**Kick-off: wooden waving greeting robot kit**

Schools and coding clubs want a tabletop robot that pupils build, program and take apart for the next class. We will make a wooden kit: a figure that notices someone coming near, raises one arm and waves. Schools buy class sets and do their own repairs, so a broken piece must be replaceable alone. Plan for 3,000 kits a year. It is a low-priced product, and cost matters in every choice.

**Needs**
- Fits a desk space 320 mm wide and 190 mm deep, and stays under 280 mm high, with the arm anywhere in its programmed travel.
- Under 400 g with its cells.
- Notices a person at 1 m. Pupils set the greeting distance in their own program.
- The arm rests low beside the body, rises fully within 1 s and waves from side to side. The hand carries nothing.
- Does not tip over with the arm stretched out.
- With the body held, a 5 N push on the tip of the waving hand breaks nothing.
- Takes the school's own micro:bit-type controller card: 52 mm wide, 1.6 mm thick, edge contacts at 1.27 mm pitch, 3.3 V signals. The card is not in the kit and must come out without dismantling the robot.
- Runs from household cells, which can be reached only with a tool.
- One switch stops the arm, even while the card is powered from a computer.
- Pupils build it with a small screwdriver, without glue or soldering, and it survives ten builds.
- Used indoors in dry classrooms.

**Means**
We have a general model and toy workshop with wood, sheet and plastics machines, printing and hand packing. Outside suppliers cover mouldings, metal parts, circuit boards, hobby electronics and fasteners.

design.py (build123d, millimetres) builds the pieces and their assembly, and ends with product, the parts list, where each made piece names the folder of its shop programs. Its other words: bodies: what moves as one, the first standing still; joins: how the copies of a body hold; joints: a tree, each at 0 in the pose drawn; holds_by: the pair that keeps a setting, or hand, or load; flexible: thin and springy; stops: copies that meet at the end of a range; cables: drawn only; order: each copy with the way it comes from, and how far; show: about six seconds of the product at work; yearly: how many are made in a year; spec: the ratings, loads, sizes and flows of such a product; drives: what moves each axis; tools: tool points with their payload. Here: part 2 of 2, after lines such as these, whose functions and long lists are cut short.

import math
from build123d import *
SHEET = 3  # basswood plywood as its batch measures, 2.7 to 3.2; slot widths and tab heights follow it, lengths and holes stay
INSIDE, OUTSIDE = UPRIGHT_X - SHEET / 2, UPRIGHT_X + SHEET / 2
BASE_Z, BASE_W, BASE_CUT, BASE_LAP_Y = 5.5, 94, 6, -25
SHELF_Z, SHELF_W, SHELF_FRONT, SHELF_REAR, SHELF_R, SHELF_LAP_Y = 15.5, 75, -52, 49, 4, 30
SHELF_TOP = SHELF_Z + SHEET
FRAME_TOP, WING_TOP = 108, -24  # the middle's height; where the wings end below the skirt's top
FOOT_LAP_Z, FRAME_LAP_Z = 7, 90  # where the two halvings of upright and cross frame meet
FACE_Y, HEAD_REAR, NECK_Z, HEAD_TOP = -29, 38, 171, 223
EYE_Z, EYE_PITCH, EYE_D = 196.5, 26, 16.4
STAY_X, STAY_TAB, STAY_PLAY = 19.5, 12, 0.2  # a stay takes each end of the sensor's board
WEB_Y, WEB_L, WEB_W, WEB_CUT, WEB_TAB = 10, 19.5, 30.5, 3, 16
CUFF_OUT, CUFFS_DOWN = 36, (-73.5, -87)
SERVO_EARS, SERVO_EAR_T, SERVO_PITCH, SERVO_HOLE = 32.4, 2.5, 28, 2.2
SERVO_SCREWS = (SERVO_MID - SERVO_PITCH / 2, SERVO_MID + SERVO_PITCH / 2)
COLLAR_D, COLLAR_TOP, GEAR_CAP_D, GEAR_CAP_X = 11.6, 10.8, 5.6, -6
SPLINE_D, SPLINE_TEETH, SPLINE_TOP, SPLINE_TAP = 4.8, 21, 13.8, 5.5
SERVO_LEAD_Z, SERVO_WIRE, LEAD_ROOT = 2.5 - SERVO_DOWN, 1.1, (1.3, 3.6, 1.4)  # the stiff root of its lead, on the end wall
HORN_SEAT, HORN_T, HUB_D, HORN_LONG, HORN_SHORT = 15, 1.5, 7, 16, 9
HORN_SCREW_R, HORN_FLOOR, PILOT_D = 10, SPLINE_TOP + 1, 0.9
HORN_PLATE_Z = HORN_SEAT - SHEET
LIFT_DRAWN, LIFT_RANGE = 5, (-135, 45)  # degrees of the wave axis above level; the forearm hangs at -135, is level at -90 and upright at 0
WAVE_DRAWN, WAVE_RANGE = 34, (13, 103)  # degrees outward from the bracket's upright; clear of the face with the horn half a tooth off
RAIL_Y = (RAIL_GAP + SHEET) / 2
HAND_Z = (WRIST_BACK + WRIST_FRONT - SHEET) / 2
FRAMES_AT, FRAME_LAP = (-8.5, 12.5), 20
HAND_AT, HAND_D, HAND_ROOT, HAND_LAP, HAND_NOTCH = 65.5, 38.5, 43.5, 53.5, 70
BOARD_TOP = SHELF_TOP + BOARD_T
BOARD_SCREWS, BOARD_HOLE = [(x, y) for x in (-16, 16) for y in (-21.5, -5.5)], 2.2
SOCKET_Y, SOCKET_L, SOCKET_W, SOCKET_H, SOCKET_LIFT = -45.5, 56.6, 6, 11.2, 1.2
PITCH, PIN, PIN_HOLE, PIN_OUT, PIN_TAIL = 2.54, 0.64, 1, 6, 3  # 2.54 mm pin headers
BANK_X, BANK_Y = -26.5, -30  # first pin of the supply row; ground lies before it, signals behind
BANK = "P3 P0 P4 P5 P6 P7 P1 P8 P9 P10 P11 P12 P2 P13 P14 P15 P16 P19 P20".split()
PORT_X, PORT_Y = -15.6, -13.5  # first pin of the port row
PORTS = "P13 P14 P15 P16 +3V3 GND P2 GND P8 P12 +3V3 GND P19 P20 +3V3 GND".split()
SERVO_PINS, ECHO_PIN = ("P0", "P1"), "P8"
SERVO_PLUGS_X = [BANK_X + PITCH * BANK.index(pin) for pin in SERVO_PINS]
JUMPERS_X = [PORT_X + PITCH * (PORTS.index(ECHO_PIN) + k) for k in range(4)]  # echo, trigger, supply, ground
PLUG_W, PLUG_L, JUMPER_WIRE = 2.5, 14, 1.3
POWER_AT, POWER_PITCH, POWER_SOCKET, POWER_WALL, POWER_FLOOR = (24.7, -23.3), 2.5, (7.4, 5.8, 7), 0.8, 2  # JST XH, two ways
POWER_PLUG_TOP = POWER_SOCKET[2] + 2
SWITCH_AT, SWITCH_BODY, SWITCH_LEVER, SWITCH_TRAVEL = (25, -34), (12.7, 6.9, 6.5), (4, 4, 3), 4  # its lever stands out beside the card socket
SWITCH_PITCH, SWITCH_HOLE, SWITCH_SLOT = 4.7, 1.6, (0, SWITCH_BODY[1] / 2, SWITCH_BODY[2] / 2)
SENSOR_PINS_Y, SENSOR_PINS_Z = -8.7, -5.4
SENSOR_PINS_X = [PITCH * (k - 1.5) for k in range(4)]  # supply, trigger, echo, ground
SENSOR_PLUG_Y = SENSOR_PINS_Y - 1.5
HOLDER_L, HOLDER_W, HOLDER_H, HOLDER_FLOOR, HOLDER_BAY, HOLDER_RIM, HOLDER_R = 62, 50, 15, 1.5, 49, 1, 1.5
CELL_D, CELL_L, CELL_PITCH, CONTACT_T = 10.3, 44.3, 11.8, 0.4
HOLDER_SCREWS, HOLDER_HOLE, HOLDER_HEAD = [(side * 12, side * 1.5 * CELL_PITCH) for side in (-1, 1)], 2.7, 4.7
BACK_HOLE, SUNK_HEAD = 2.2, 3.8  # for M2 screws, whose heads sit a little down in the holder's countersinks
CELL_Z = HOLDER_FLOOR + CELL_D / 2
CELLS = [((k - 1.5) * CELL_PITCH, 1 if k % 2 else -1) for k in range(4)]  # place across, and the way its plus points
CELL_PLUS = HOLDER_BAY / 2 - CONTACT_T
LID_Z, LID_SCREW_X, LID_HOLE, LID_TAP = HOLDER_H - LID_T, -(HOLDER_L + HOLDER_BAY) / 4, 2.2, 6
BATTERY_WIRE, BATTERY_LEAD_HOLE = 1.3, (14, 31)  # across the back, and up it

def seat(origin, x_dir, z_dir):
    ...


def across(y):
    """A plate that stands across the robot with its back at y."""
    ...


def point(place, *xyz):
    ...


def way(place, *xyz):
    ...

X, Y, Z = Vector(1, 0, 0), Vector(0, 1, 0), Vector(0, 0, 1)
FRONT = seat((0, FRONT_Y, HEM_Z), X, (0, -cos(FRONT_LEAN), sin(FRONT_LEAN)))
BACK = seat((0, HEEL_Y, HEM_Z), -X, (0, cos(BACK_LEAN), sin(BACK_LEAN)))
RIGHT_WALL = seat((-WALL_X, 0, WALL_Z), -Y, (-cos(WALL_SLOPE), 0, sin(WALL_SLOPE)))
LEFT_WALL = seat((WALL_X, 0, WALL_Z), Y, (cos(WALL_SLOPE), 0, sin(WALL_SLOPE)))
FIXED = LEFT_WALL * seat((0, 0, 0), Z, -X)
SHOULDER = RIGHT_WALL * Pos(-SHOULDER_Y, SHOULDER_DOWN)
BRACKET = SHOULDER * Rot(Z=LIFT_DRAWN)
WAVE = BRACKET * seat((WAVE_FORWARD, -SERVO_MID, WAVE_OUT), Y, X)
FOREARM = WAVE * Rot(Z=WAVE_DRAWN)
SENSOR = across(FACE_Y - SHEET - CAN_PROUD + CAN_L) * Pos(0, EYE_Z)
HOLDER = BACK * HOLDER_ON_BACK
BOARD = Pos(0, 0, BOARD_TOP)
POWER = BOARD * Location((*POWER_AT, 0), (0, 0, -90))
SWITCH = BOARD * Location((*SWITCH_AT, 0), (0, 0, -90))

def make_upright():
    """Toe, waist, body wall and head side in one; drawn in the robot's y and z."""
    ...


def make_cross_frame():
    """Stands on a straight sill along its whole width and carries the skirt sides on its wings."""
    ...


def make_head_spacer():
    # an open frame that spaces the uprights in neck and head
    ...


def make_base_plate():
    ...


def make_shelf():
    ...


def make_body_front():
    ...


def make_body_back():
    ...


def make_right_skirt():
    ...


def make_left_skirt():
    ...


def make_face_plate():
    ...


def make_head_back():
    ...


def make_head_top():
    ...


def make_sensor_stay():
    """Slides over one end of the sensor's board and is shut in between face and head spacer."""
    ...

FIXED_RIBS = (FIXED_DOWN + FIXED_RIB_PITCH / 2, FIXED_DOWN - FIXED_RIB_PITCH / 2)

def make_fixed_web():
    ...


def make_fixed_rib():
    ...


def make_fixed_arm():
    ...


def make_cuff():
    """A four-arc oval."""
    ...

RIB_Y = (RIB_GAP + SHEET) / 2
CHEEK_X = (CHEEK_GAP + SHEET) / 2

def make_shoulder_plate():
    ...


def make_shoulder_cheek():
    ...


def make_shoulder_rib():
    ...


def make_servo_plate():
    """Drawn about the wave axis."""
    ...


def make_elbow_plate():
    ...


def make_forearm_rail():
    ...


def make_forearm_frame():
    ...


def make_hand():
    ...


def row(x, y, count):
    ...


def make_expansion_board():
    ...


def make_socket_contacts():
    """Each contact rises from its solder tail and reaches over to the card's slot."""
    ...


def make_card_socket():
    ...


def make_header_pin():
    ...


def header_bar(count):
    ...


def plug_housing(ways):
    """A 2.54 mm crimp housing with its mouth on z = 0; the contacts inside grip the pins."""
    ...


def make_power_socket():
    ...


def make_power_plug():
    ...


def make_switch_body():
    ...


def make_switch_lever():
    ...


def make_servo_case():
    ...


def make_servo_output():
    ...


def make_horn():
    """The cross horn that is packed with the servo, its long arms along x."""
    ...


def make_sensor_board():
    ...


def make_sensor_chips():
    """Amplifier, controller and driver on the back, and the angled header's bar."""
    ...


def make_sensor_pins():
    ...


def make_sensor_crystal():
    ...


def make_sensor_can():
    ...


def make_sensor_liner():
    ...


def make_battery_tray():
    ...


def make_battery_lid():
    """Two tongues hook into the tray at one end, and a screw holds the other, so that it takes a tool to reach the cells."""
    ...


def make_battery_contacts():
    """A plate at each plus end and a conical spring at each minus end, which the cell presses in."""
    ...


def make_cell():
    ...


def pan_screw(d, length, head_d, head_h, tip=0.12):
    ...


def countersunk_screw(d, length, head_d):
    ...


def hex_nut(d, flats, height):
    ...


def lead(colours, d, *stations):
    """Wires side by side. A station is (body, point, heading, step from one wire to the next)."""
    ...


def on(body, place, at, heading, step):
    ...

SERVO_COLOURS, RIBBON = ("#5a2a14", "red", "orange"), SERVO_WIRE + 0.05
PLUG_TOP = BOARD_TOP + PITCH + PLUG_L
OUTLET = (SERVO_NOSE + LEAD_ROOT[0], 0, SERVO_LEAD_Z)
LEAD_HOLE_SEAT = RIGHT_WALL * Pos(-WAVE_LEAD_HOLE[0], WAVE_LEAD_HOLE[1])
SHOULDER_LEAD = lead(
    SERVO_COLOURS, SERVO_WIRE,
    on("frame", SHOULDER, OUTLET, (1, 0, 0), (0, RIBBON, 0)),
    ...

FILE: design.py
WAVE_LEAD = lead(
    SERVO_COLOURS, SERVO_WIRE,
    on("shoulder", WAVE, OUTLET, (1, 0, 0), (0, RIBBON, 0)),
    on("shoulder", BRACKET, (22, 18.5, 28.5), (0.4, 0, -1), (-0.9, 0.6, -0.4)),  # out of the notch and round the upper rib
    on("shoulder", BRACKET, (25, 12, 16), (0, -1, 0), (-RIBBON, 0, 0)),
    on("shoulder", BRACKET, (22, -2, 18), (-0.15, -1, -0.1), (-RIBBON, 0, 0)),
    on("shoulder", BRACKET, (20.5, -14, 11), (-0.2, -0.25, -1), (-RIBBON, 0, 0)),
    on("frame", LEAD_HOLE_SEAT, (0, 0, 0), (0, 0, -1), (0.8, 0.8, 0)),
    on("frame", LEAD_HOLE_SEAT, (0, -8, -9), (0, -1, 0), (RIBBON, 0, 0)),
    ("frame", (-42, 33, 80), -Z, -Y * RIBBON),  # a loop of slack, which the lift draws through the hole
    ("frame", (-42, 20, 62), -Y, Z * RIBBON),
    ("frame", (-36, -3, 63), -Y, Z * RIBBON),
    ("frame", (-26, -32, 56), (1, -0.2, -0.6), (0.6, 0.5, 0.9)),
    ("frame", (SERVO_PLUGS_X[1], BANK_Y, PLUG_TOP), -Z, Y * PITCH))

JUMPERS = [cable for colour, pin, x, bow in zip(("green", "blue", "red", "black"), (2, 1, 0, 3), JUMPERS_X, (3, 1, -3, -1)) for cable in lead(
    [colour], JUMPER_WIRE,
    on("frame", SENSOR, (SENSOR_PINS_X[pin], SENSOR_PLUG_Y - PLUG_L, SENSOR_PINS_Z), (0, -1, 0), (0, 0, 0)),
    ("frame", (SENSOR_PINS_X[pin], -14 + bow, 150), -Z, X),
    ("frame", (x - 26, -14 + bow, 130), -Z, X),  # slack, so that the sensor comes out with its jumpers on
    ("frame", (x + 6, -14 + bow, 104), -Z, X),
    ("frame", (x - 3, -12 + bow, 80), -Z, X),
    ("frame", (x + 2.5, PORT_Y, 50), -Z, X),
    ("frame", (x, PORT_Y, PLUG_TOP), -Z, X))]

BATTERY_PAIR = BATTERY_WIRE + 0.1
BATTERY_LEAD = lead(
    ("red", "black"), BATTERY_WIRE,
    on("frame", HOLDER, (HOLDER_L / 2, BATTERY_LEAD_HOLE[0], CELL_Z), (1, 0, 0), (0, BATTERY_PAIR, 0)),
    on("frame", BACK, (*BATTERY_LEAD_HOLE, SHEET / 2), (0, 0, -1), (BATTERY_PAIR, 0, 0)),
    ("frame", (-12, 20, 63), -Y, -X * BATTERY_PAIR),
    ("frame", (-21, 1, 43), -Z, -X * BATTERY_PAIR),
    ("frame", (-3, 5, 22), X, -Z * BATTERY_PAIR),
    ("frame", (24, 4.5, 23), (1, -0.1, 0.1), -Z * BATTERY_PAIR),
    ("frame", (38, -9, 30), (0, -1, 0.4), (0.8, 0, -1.2)),
    ("frame", (31, -22.5, 36), (-1, -0.2, 0), -Y * BATTERY_PAIR),
    ("frame", (*POWER_AT, BOARD_TOP + POWER_PLUG_TOP), -Z, -Y * POWER_PITCH))


if __name__ == "__main__":
    upright, cheek, rib, rail, arm_frame = make_upright(), make_shoulder_cheek(), make_shoulder_rib(), make_forearm_rail(), make_forearm_frame()
    web, fixed_rib, cuff, stay = make_fixed_web(), make_fixed_rib(), make_cuff(), make_sensor_stay()
    case, output, horn, can, liner, cell = make_servo_case(), make_servo_output(), make_horn(), make_sensor_can(), make_sensor_liner(), make_cell()
    bank_bar, pin, servo_plug, jumper_plug = header_bar(len(BANK)), make_header_pin(), plug_housing(3), plug_housing(1)
    board_screw, board_nut = pan_screw(2, 8, 4, 1.6), hex_nut(2, 4, 1.6)
    holder_screw, holder_nut = countersunk_screw(2, 8, SUNK_HEAD), hex_nut(2, 4, 1.6)
    servo_screw, servo_nut = pan_screw(2, 8, 4, 1.6), hex_nut(2, 4, 1.6)
    spline_screw, horn_screw = pan_screw(2, 5, 4, 1.6), pan_screw(1.2, 4, 2.3, 1, tip=0.8)
    shoulder_horn, turned_over = BRACKET * Rot(Z=90), Rot(X=180)
    assembly = Compound(children=[
        *[Location(Plane.YZ.offset(x)) * upright for x in (-OUTSIDE, INSIDE)],  # Upright
        across(SHEET / 2) * make_cross_frame(),  # Cross frame-1
        across(SHEET / 2) * make_head_spacer(),  # Head spacer-1
        Pos(0, 0, BASE_Z) * make_base_plate(),  # Base plate-1
        Pos(0, 0, SHELF_Z) * make_shelf(),  # Shelf-1
        FRONT * make_body_front(),  # Body front-1
        BACK * make_body_back(),  # Body back-1
        RIGHT_WALL * Pos(0, 0, -SHEET) * make_right_skirt(),  # Right skirt-1
        LEFT_WALL * Pos(0, 0, -SHEET) * make_left_skirt(),  # Left skirt-1
        across(FACE_Y) * make_face_plate(),  # Face plate-1
        across(HEAD_REAR + SHEET) * make_head_back(),  # Head back-1
        Pos(0, 0, HEAD_TOP) * make_head_top(),  # Head top-1
        *[Pos(0, 0, EYE_Z) * Location(Plane.YZ.offset(x - SHEET / 2)) * stay for x in (-STAY_X, STAY_X)],  # Sensor stay
        *[FIXED * Pos(0, 0, y - SHEET / 2) * web for y in (WEB_Y, -WEB_Y)],  # Fixed web
        *[FIXED * across(t + SHEET / 2) * fixed_rib for t in FIXED_RIBS],  # Fixed rib
        FIXED * Pos(0, 0, -SHEET / 2) * make_fixed_arm(),  # Fixed arm-1
        *[FIXED * across(t + SHEET / 2) * Pos(CUFF_OUT, 0) * cuff for t in CUFFS_DOWN],  # Cuff
        BRACKET * Pos(0, 0, HORN_PLATE_Z) * make_shoulder_plate(),  # Shoulder plate-1
        *[BRACKET * Location(Plane.YZ.offset(x - SHEET / 2)) * cheek for x in (CHEEK_X, -CHEEK_X)],  # Shoulder cheek
        *[BRACKET * across(y + SHEET / 2) * rib for y in (RIB_Y, -RIB_Y)],  # Shoulder rib
        WAVE * Pos(0, 0, -SHEET) * make_servo_plate(),  # Servo plate-1
        FOREARM * Pos(0, 0, HORN_PLATE_Z) * make_elbow_plate(),  # Elbow plate-1
        *[FOREARM * across(y + SHEET / 2) * rail for y in (RAIL_Y, -RAIL_Y)],  # Forearm rail
        *[FOREARM * Location(Plane.YZ.offset(x - SHEET / 2)) * arm_frame for x in FRAMES_AT],  # Forearm frame
        FOREARM * Pos(0, 0, HAND_Z) * make_hand(),  # Hand-1
        *[place * case for place in (SHOULDER, WAVE)],  # Servo case
        *[place * output for place in (shoulder_horn, FOREARM)],  # Servo output
        *[place * horn for place in (shoulder_horn, FOREARM)],  # Horn
        *[place * Pos(0, 0, HORN_FLOOR) * spline_screw for place in (shoulder_horn, FOREARM)],  # Spline screw
        *[place * Pos(x, 0, HORN_SEAT + HORN_T) * horn_screw for place in (shoulder_horn, FOREARM) for x in (-HORN_SCREW_R, HORN_SCREW_R)],  # Horn screw
        *[place * Pos(x, 0, SERVO_EAR_T) * servo_screw for place in (SHOULDER, WAVE) for x in SERVO_SCREWS],  # Servo screw
        *[place * Pos(x, 0, -SHEET) * turned_over * servo_nut for place in (SHOULDER, WAVE) for x in SERVO_SCREWS],  # Servo nut
        Pos(0, 0, SHELF_TOP) * make_expansion_board(),  # Expansion board-1
        *[BOARD * Pos(x, y) * board_screw for x, y in BOARD_SCREWS],  # Board screw
        *[Pos(x, y, SHELF_Z) * turned_over * board_nut for x, y in BOARD_SCREWS],  # Board nut
        BOARD * Pos(0, SOCKET_Y) * make_card_socket(),  # Card socket-1
        BOARD * Pos(0, SOCKET_Y) * make_socket_contacts(),  # Socket contacts-1
        BOARD * Pos(BANK_X, BANK_Y - PITCH) * bank_bar,  # Ground header-1
        BOARD * Pos(BANK_X, BANK_Y) * bank_bar,  # Supply header-1
        BOARD * Pos(BANK_X, BANK_Y + PITCH) * bank_bar,  # Signal header-1
        *[BOARD * Pos(x, y) * pin for k in (-1, 0, 1) for x, y in row(BANK_X, BANK_Y + k * PITCH, len(BANK))],  # Header pin
        BOARD * Pos(PORT_X, PORT_Y) * header_bar(len(PORTS)),  # Port header-1
        *[BOARD * Pos(x, y) * pin for x, y in row(PORT_X, PORT_Y, len(PORTS))],  # Port pin
        POWER * make_power_socket(),  # Power socket-1
        POWER * make_power_plug(),  # Power plug-1
        SWITCH * make_switch_body(),  # Switch body-1
        SWITCH * Pos(SWITCH_TRAVEL / 2, 0) * make_switch_lever(),  # Switch lever-1
        *[BOARD * Pos(x, BANK_Y, PITCH) * servo_plug for x in SERVO_PLUGS_X],  # Servo plug
        *[BOARD * Pos(x, PORT_Y, PITCH) * Rot(Z=90) * jumper_plug for x in JUMPERS_X],  # Jumper plug
        *[SENSOR * seat((x, SENSOR_PLUG_Y, SENSOR_PINS_Z), -Z, -Y) * jumper_plug for x in SENSOR_PINS_X],  # Jumper plug
        SENSOR * make_sensor_board(),  # Sensor board-1
        SENSOR * make_sensor_chips(),  # Sensor chips-1
        SENSOR * make_sensor_pins(),  # Sensor pins-1
        SENSOR * make_sensor_crystal(),  # Sensor crystal-1
        *[SENSOR * Pos(x, 0) * can for x in (-EYE_PITCH / 2, EYE_PITCH / 2)],  # Sensor can
        *[SENSOR * Pos(x, 0) * liner for x in (-EYE_PITCH / 2, EYE_PITCH / 2)],  # Sensor liner
        HOLDER * make_battery_tray(),  # Battery tray-1
        HOLDER * make_battery_contacts(),  # Battery contacts-1
        HOLDER * make_battery_lid(),  # Battery lid-1
        HOLDER * Pos(LID_SCREW_X, 0, HOLDER_H) * pan_screw(2, 6, 4, 1.6),  # Lid screw-1
        *[HOLDER * Location((plus * (CELL_PLUS - CELL_L), y, CELL_Z), (0, 90 * plus, 0)) * cell for y, plus in CELLS],  # Cell
        *[HOLDER * Pos(x, y, HOLDER_FLOOR - (HOLDER_HEAD - SUNK_HEAD) / 2) * holder_screw for x, y in HOLDER_SCREWS],  # Holder screw
        *[HOLDER * Pos(x, y, -SHEET) * turned_over * holder_nut for x, y in HOLDER_SCREWS],  # Holder nut
    ])


# ================================================================ the product
def copies(name, *numbers):
    return [f"{name}-{n}" for n in numbers]


def pressed(ones, others):
    return [[a, b, "press"] for a in ones for b in others]


def put(what, heading=None, travel=20):
    step = {"put": [what] if isinstance(what, str) else what}
    return step if heading is None else {**step, "from": list(heading), "travel": travel}


PLYWOOD = ["Upright", "Cross frame", "Head spacer", "Base plate", "Shelf", "Body front", "Body back", "Right skirt", "Left skirt",
           "Face plate", "Head back", "Head top", "Sensor stay", "Fixed web", "Fixed rib", "Fixed arm", "Cuff", "Shoulder plate",
           "Shoulder cheek", "Shoulder rib", "Servo plate", "Elbow plate", "Forearm rail", "Forearm frame", "Hand"]
SERVO = "hobby servo micro 9 g, plastic gears, 3 to 6 V, 0.18 N m at 4.8 V"
SONAR = "ultrasonic distance sensor module 45 x 20, 40 kHz, 3.3 V 15 mA"
SOCKET = "card edge socket for micro:bit, 2 x 40 ways, 1.27 mm pitch, upright"
HEADER = "pin header 1x19, 2.54 mm pitch, straight"
PORT_HEADER = "pin header 1x16, 2.54 mm pitch, straight"
SLIDE_SWITCH = "slide switch, changeover, side lever, 4.7 mm pitch, 2 A"
BATTERY = "battery holder with screwed lid 4 x AAA, 62 x 50 x 15, two fixing holes, 250 mm leads, 6 V"
UPRIGHTS, CHEEKS, RIBS, RAILS = (copies(name, 1, 2) for name in ("Upright", "Shoulder cheek", "Shoulder rib", "Forearm rail"))
BANK_PINS = [copies("Header pin", *range(k * len(BANK) + 1, (k + 1) * len(BANK) + 1)) for k in range(3)]  # ground, supply, signal
PORT_PINS = copies("Port pin", *range(1, len(PORTS) + 1))
SENSOR_PARTS = ["Sensor board-1", "Sensor chips-1", "Sensor pins-1", "Sensor crystal-1", *copies("Sensor can", 1, 2), *copies("Sensor liner", 1, 2)]
LIFT_AXIS, WAVE_AXIS, LEFT_OUT, BACK_OUT = (way(place, 0, 0, 1) for place in (SHOULDER, WAVE, LEFT_WALL, BACK))
BRACKET_UP, FOREARM_OUT, BACK_UP = (way(place, 0, 1, 0) for place in (BRACKET, FOREARM, BACK))
SERVO_DRIVE = {"rated": 0.04, "peak": 0.12, "speed": 330, "brake": False}  # at 3.3 V

product = {
    "name": "Wooden kit",
    "yearly": 3000,
    "pieces": {
        **{name: {"folder": name.lower().replace(" ", "_"), "material": "plywood", "finish": "maple"} for name in PLYWOOD},
        "Expansion board": {"folder": "expansion_board", "material": "FR4", "finish": "black plastic"},
        "Servo case": {"bought": SERVO, "material": "PC", "finish": "#1c2a9c plastic", "grams": 8.3},
        "Servo output": {"bought": SERVO, "material": "acetal (POM)", "finish": "white plastic", "grams": 0.7,
                         "threads": [{"male": False, "d": 2, "pitch": 0.4, "from": [0, 0, SPLINE_TOP], "to": [0, 0, SPLINE_TOP - SPLINE_TAP]}]},
        "Horn": {"bought": "cross horn 32 x 18, 21 teeth on 4.8 mm", "material": "PA6", "finish": "white plastic", "grams": 0.4},
        "Spline screw": {"bought": "ISO7045 M2x5"},
        "Horn screw": {"bought": "TAPPING 1.2x4", "finish": "blackened steel"},  # driven before packing
        "Servo screw": {"bought": "ISO7045 M2x8"},
        "Servo nut": {"bought": "ISO4032 M2"},
        "Board screw": {"bought": "ISO7045 M2x8"},
        "Board nut": {"bought": "ISO4032 M2"},
        "Holder screw": {"bought": "countersunk screw M2 x 8, cross recess, ISO 7046", "material": "cold-heading steel C10C", "finish": "zinc steel",
                         "grams": 0.2, "threads": [{"male": True, "d": 2, "pitch": 0.4, "from": [0, 0, -1.5], "to": [0, 0, -8]}]},
        "Holder nut": {"bought": "ISO4032 M2"},
        "Card socket": {"bought": SOCKET, "material": "PA6-GF30", "finish": "#34363d plastic", "grams": 3.8},
        "Socket contacts": {"bought": SOCKET, "material": "phosphor bronze", "finish": "nickel", "grams": 0.6},
        "Ground header": {"bought": HEADER, "material": "PBT-GF30", "finish": "black plastic", "grams": 0.4},
        "Supply header": {"bought": HEADER, "material": "PBT-GF30", "finish": "#8c1c18 plastic", "grams": 0.4},
        "Signal header": {"bought": HEADER, "material": "PBT-GF30", "finish": "#c8b028 plastic", "grams": 0.4},
        "Header pin": {"bought": HEADER, "material": "brass C260", "finish": "nickel", "grams": 0.04},
        "Port header": {"bought": PORT_HEADER, "material": "PBT-GF30", "finish": "#c8b028 plastic", "grams": 0.3},
        "Port pin": {"bought": PORT_HEADER, "material": "brass C260", "finish": "nickel", "grams": 0.04},
        "Power socket": {"bought": "JST XH socket, 2 ways, upright, 3 A", "material": "PA6", "finish": "black plastic", "grams": 0.3},
        "Power plug": {"bought": "JST XH plug, 2 ways, crimped on the battery leads", "material": "PA6", "finish": "black plastic", "grams": 0.2},
        "Switch body": {"bought": SLIDE_SWITCH, "material": "zinc steel", "finish": "blackened steel", "grams": 1.4},
        "Switch lever": {"bought": SLIDE_SWITCH, "material": "acetal (POM)", "finish": "black plastic", "grams": 0.1},
        "Servo plug": {"bought": "crimp plug, 3 ways, 2.54 mm pitch", "material": "PBT-GF30", "finish": "black plastic", "grams": 0.4},
        "Jumper plug": {"bought": "crimp plug, 1 way, 2.54 mm pitch", "material": "PBT-GF30", "finish": "black plastic", "grams": 0.15},
        "Sensor board": {"bought": SONAR, "material": "FR4", "finish": "#14305a plastic", "grams": 2.9},
        "Sensor chips": {"bought": SONAR, "material": "epoxy", "finish": "black plastic", "grams": 0.6},
        "Sensor pins": {"bought": SONAR, "material": "brass C260", "finish": "nickel", "grams": 0.12},
        "Sensor crystal": {"bought": SONAR, "material": "nickel silver", "finish": "nickel", "grams": 0.5},
        "Sensor can": {"bought": SONAR, "material": "aluminium 1050-H14", "finish": "aluminium", "grams": 1.5},
        "Sensor liner": {"bought": SONAR, "material": "ABS", "finish": "black plastic", "grams": 0.7},
        "Battery tray": {"bought": BATTERY, "material": "ABS", "finish": "black plastic", "grams": 17,
                         "threads": [{"male": False, "d": 2, "pitch": 0.4, "from": [LID_SCREW_X, 0, LID_Z], "to": [LID_SCREW_X, 0, LID_Z - LID_TAP]}]},
        "Battery lid": {"bought": BATTERY, "material": "ABS", "finish": "black plastic", "grams": 5.2},
        "Lid screw": {"bought": "ISO7045 M2x6"},  # comes with the holder
        "Battery contacts": {"bought": BATTERY, "material": "spring steel", "finish": "nickel", "grams": 1.5, "flexible": True},
        "Cell": {"bought": "CELL AAA"},  # alkaline, 11.5 g each
    },
    "bodies": {
        "frame": UPRIGHTS,
        "shoulder": ["Servo output-1", "Horn-1", "Spline screw-1", *copies("Horn screw", 1, 2), "Shoulder plate-1", *CHEEKS, *RIBS,
                     "Servo plate-1", "Servo case-2", *copies("Servo screw", 3, 4), *copies("Servo nut", 3, 4)],
        "forearm": ["Servo output-2", "Horn-2", "Spline screw-2", *copies("Horn screw", 3, 4), "Elbow plate-1", *RAILS,
                    *copies("Forearm frame", 1, 2), "Hand-1"],
        "switch lever": ["Switch lever-1"],
    },
    "joins": [
        *pressed(UPRIGHTS, ["Cross frame-1", "Head spacer-1", "Base plate-1", "Shelf-1", "Body front-1", "Body back-1", "Face plate-1", "Head back-1"]),
        ["Head top-1", "Head spacer-1", "press"],  # its open notches also pinch the fingers of both uprights
        *pressed(["Cross frame-1"], ["Right skirt-1", "Left skirt-1"]),
        *pressed(copies("Fixed web", 1, 2), ["Left skirt-1", *copies("Fixed rib", 1, 2)]),
        *pressed(["Fixed arm-1"], [*copies("Fixed rib", 1, 2), *copies("Cuff", 1, 2)]),
        *pressed(CHEEKS, ["Shoulder plate-1", *RIBS]),
        *pressed(["Servo plate-1"], RIBS),
        *pressed(RAILS, ["Elbow plate-1", *copies("Forearm frame", 1, 2), "Hand-1"]),
        *pressed(copies("Sensor stay", 1, 2), ["Head spacer-1"]),
        # Plugs hold by the spring contacts in their housings, and the power plug by its detent too
        *[[plug, pins[BANK.index(name)], "press"] for plug, name in zip(copies("Servo plug", 1, 2), SERVO_PINS) for pins in BANK_PINS],
        *[[plug, pin, "press"] for plug, pin in zip(copies("Jumper plug", 1, 2, 3, 4), PORT_PINS[PORTS.index(ECHO_PIN):])],
        *pressed(copies("Jumper plug", 5, 6, 7, 8), ["Sensor pins-1"]),
        ["Power plug-1", "Power socket-1", "press"],
        *[[part, "Expansion board-1", "solder"] for part in ("Socket contacts-1", *sum(BANK_PINS, PORT_PINS), "Power socket-1", "Switch body-1")],
    ],
    "joints": [
        # The lift has its servo's whole 180 degrees, so that the arm can be lowered
        {"name": "lift", "type": "hinge", "on": "frame", "moves": "shoulder", "at": list(point(SHOULDER, 0, 0, COLLAR_TOP)), "axis": list(LIFT_AXIS),
         "range": [angle - LIFT_DRAWN for angle in LIFT_RANGE]},
        {"name": "wave", "type": "hinge", "on": "shoulder", "moves": "forearm", "at": list(point(WAVE, 0, 0, COLLAR_TOP)), "axis": list(WAVE_AXIS),
         "range": [angle - WAVE_DRAWN for angle in WAVE_RANGE]},
        {"name": "power", "type": "slide", "on": "frame", "moves": "switch lever", "at": list(point(SWITCH, *SWITCH_SLOT)), "axis": [0, -1, 0],
         "range": [-SWITCH_TRAVEL, 0], "holds_by": ["Switch lever-1", "Switch body-1"]},  # by its own detent; it stands at on, and a push from the front is off
    ],
    "stops": [{"joint": "power", "at": end, "between": ["Switch lever-1", "Switch body-1"]} for end in (-SWITCH_TRAVEL, 0)],
    "drives": [
        {"joint": "lift", "by": ["Servo case-1", "Servo output-1"], **SERVO_DRIVE},
        {"joint": "wave", "by": ["Servo case-2", "Servo output-2"], **SERVO_DRIVE},
    ],
    "tools": [{"on": "Hand-1", "at": list(point(FOREARM, HAND_AT + HAND_D / 2 - 0.5, SHEET, HAND_Z + SHEET / 2)), "payload_kg": 0}],
    # 6 V rail: four AAA cells by the battery lead to the power socket, then a 1.5 A resetting fuse, a transistor against
    # reversed cells and the 2 A slide switch. While both servos start it gives 0.85 A from fresh cells and 1.15 A from tired ones.
    # 3.3 V rail: 2 A step-down converter behind the switch; it feeds every header, so servos and sensor, and nothing else feeds it.
    # Card rail: 3.1 V, 0.1 A, from a 250 mA regulator of its own behind the switch, so it holds when the servos pull the converter down.
    # It comes through a Schottky diode: a card on USB feeds nothing back, and the switch always stops the arm.
    # Lift servo: 0.5 A stalled, its own driver inside, pulses from P0 by the shoulder lead. Wave servo: the same, from P1 by the wave lead.
    # Sensor: 15 mA; echo to P8 (green), trigger from P12 (blue), supply (red, black) by the four jumpers.
    # The controller card, which reads the sensor and makes the pulses, is sold apart; it stands in the card socket, before the opening.
    "cables": [*SHOULDER_LEAD, *WAVE_LEAD, *JUMPERS, *BATTERY_LEAD],
    "order": [
        put("Cross frame-1"),
        {"group": "core", "steps": [put("Upright-1"), put("Head spacer-1", X), put("Upright-2", X)]},
        {"put": ["@core"], "path": [[0, 0, FRAME_TOP - FRAME_LAP_Z + 1], [0, 70, 0]]},
        put("Base plate-1", -Y, 50),
        {"group": "shelf", "steps": [
            put("Expansion board-1"),
            put(["Card socket-1", "Socket contacts-1"], Z),
            *[put([bar, *pins], Z) for bar, pins in zip(("Ground header-1", "Supply header-1", "Signal header-1"), BANK_PINS)],
            put(["Port header-1", *PORT_PINS], Z),
            put("Power socket-1", Z),
            put(["Switch body-1", "Switch lever-1"], Z),
            put("Shelf-1", -Z),
            put(copies("Board screw", 1, 2, 3, 4), Z),
            put(copies("Board nut", 1, 2, 3, 4), -Z)]},
        put("@shelf", -Y, 100),
        {"group": "left side", "steps": [
            put("Left skirt-1"),
            put(copies("Fixed web", 1, 2), LEFT_OUT),
            put(copies("Fixed rib", 1, 2), LEFT_OUT, 25),
            put("Fixed arm-1", LEFT_OUT, 30),
            put(copies("Cuff", 1, 2), LEFT_OUT, 40)]},
        put("@left side", LEFT_OUT, 30),
        {"group": "right side", "steps": [
            put("Right skirt-1"),
            put(["Servo case-1", "Servo output-1"], LIFT_AXIS, 25),
            put(copies("Servo screw", 1, 2), LIFT_AXIS),
            put("Servo nut-1", -LIFT_AXIS),
            {"put": ["Servo nut-2"], "path": [list(LIFT_AXIS * -4), [0, -15, 0]]}]},  # in from the side, past the lead
        put("@right side", LIFT_AXIS, 30),
        {"group": "wave servo", "steps": [put("Servo plate-1"), put(["Servo case-2", "Servo output-2"], WAVE_AXIS, 30)]},  # plug first
        {"group": "bracket", "steps": [
            put("Shoulder plate-1"),
            put("Horn-1", LIFT_AXIS),
            put(copies("Horn screw", 1, 2), LIFT_AXIS),
            put("Shoulder cheek-1", WAVE_AXIS),
            put("Shoulder cheek-2", -WAVE_AXIS),
            put(RIBS, LIFT_AXIS),
            put("@wave servo", LIFT_AXIS, 30),  # the root of the lead slides down the upper rib's notch
            put("Servo nut-3", -BRACKET_UP),
            put("Servo nut-4", BRACKET_UP),
            put(copies("Servo screw", 3, 4), WAVE_AXIS)]},
        put("@bracket", LIFT_AXIS),  # each horn goes on at the start of its range, with the servo driven to 0
        put("Spline screw-1", LIFT_AXIS, 40),
        {"group": "forearm", "steps": [
            put("Elbow plate-1"),
            put("Horn-2", WAVE_AXIS),
            put(copies("Horn screw", 3, 4), WAVE_AXIS),
            put("Forearm rail-1", FOREARM_OUT),
            put("Forearm rail-2", -FOREARM_OUT),
            put(copies("Forearm frame", 1, 2), WAVE_AXIS, 25),
            put("Hand-1", way(FOREARM, 1, 0, 0), 25)]},
        put("@forearm", WAVE_AXIS),
        put("Spline screw-2", WAVE_AXIS, 25),
        put(copies("Servo plug", 1, 2), Z, 10),
        *[put(plug, Z, 10) for plug in copies("Jumper plug", 1, 2, 3, 4)],
        {"group": "back", "steps": [
            put("Body back-1"),
            put(["Battery tray-1", "Battery contacts-1"], BACK_OUT),
            put(copies("Holder screw", 1, 2), BACK_OUT, 25),
            put(copies("Holder nut", 1, 2), -BACK_OUT)]},
        put("@back", BACK_OUT, 30),
        put("Power plug-1", Z, 10),
        put("Body front-1", way(FRONT, 0, 0, 1), 30),
        {"group": "sensor", "steps": [
            put(SENSOR_PARTS),
            put("Sensor stay-1", -X),
            put("Sensor stay-2", X),
            *[put(plug, -Z) for plug in copies("Jumper plug", 5, 6, 7, 8)]]},
        put("@sensor", -Y, 40),
        put("Head top-1", Z),
        put("Face plate-1", -Y, 30),
        put("Head back-1", Y),
        put(copies("Cell", 1, 2, 3, 4), BACK_OUT),
        {"put": ["Battery lid-1"], "path": [list(BACK_UP * 3), list(BACK_OUT * 10)]},
        put("Lid screw-1", BACK_OUT),
    ],
    "show": [
        {"move": {"lift": -135, "wave": -18}, "seconds": 1.2},
        {"move": {"lift": 10, "wave": -15}, "seconds": 1.3},
        {"move": {"wave": 50}, "seconds": 0.6},
        {"move": {"wave": -15}, "seconds": 0.6},
        {"move": {"wave": 50}, "seconds": 0.6},
        {"move": {"wave": -15}, "seconds": 0.6},
        {"move": {"wave": 50}, "seconds": 0.6},
        {"move": {"lift": 0, "wave": 0}, "seconds": 0.6},
    ],
    "spec": {"grams": 292, "volts": 6, "size": [None, None, 241]},
}
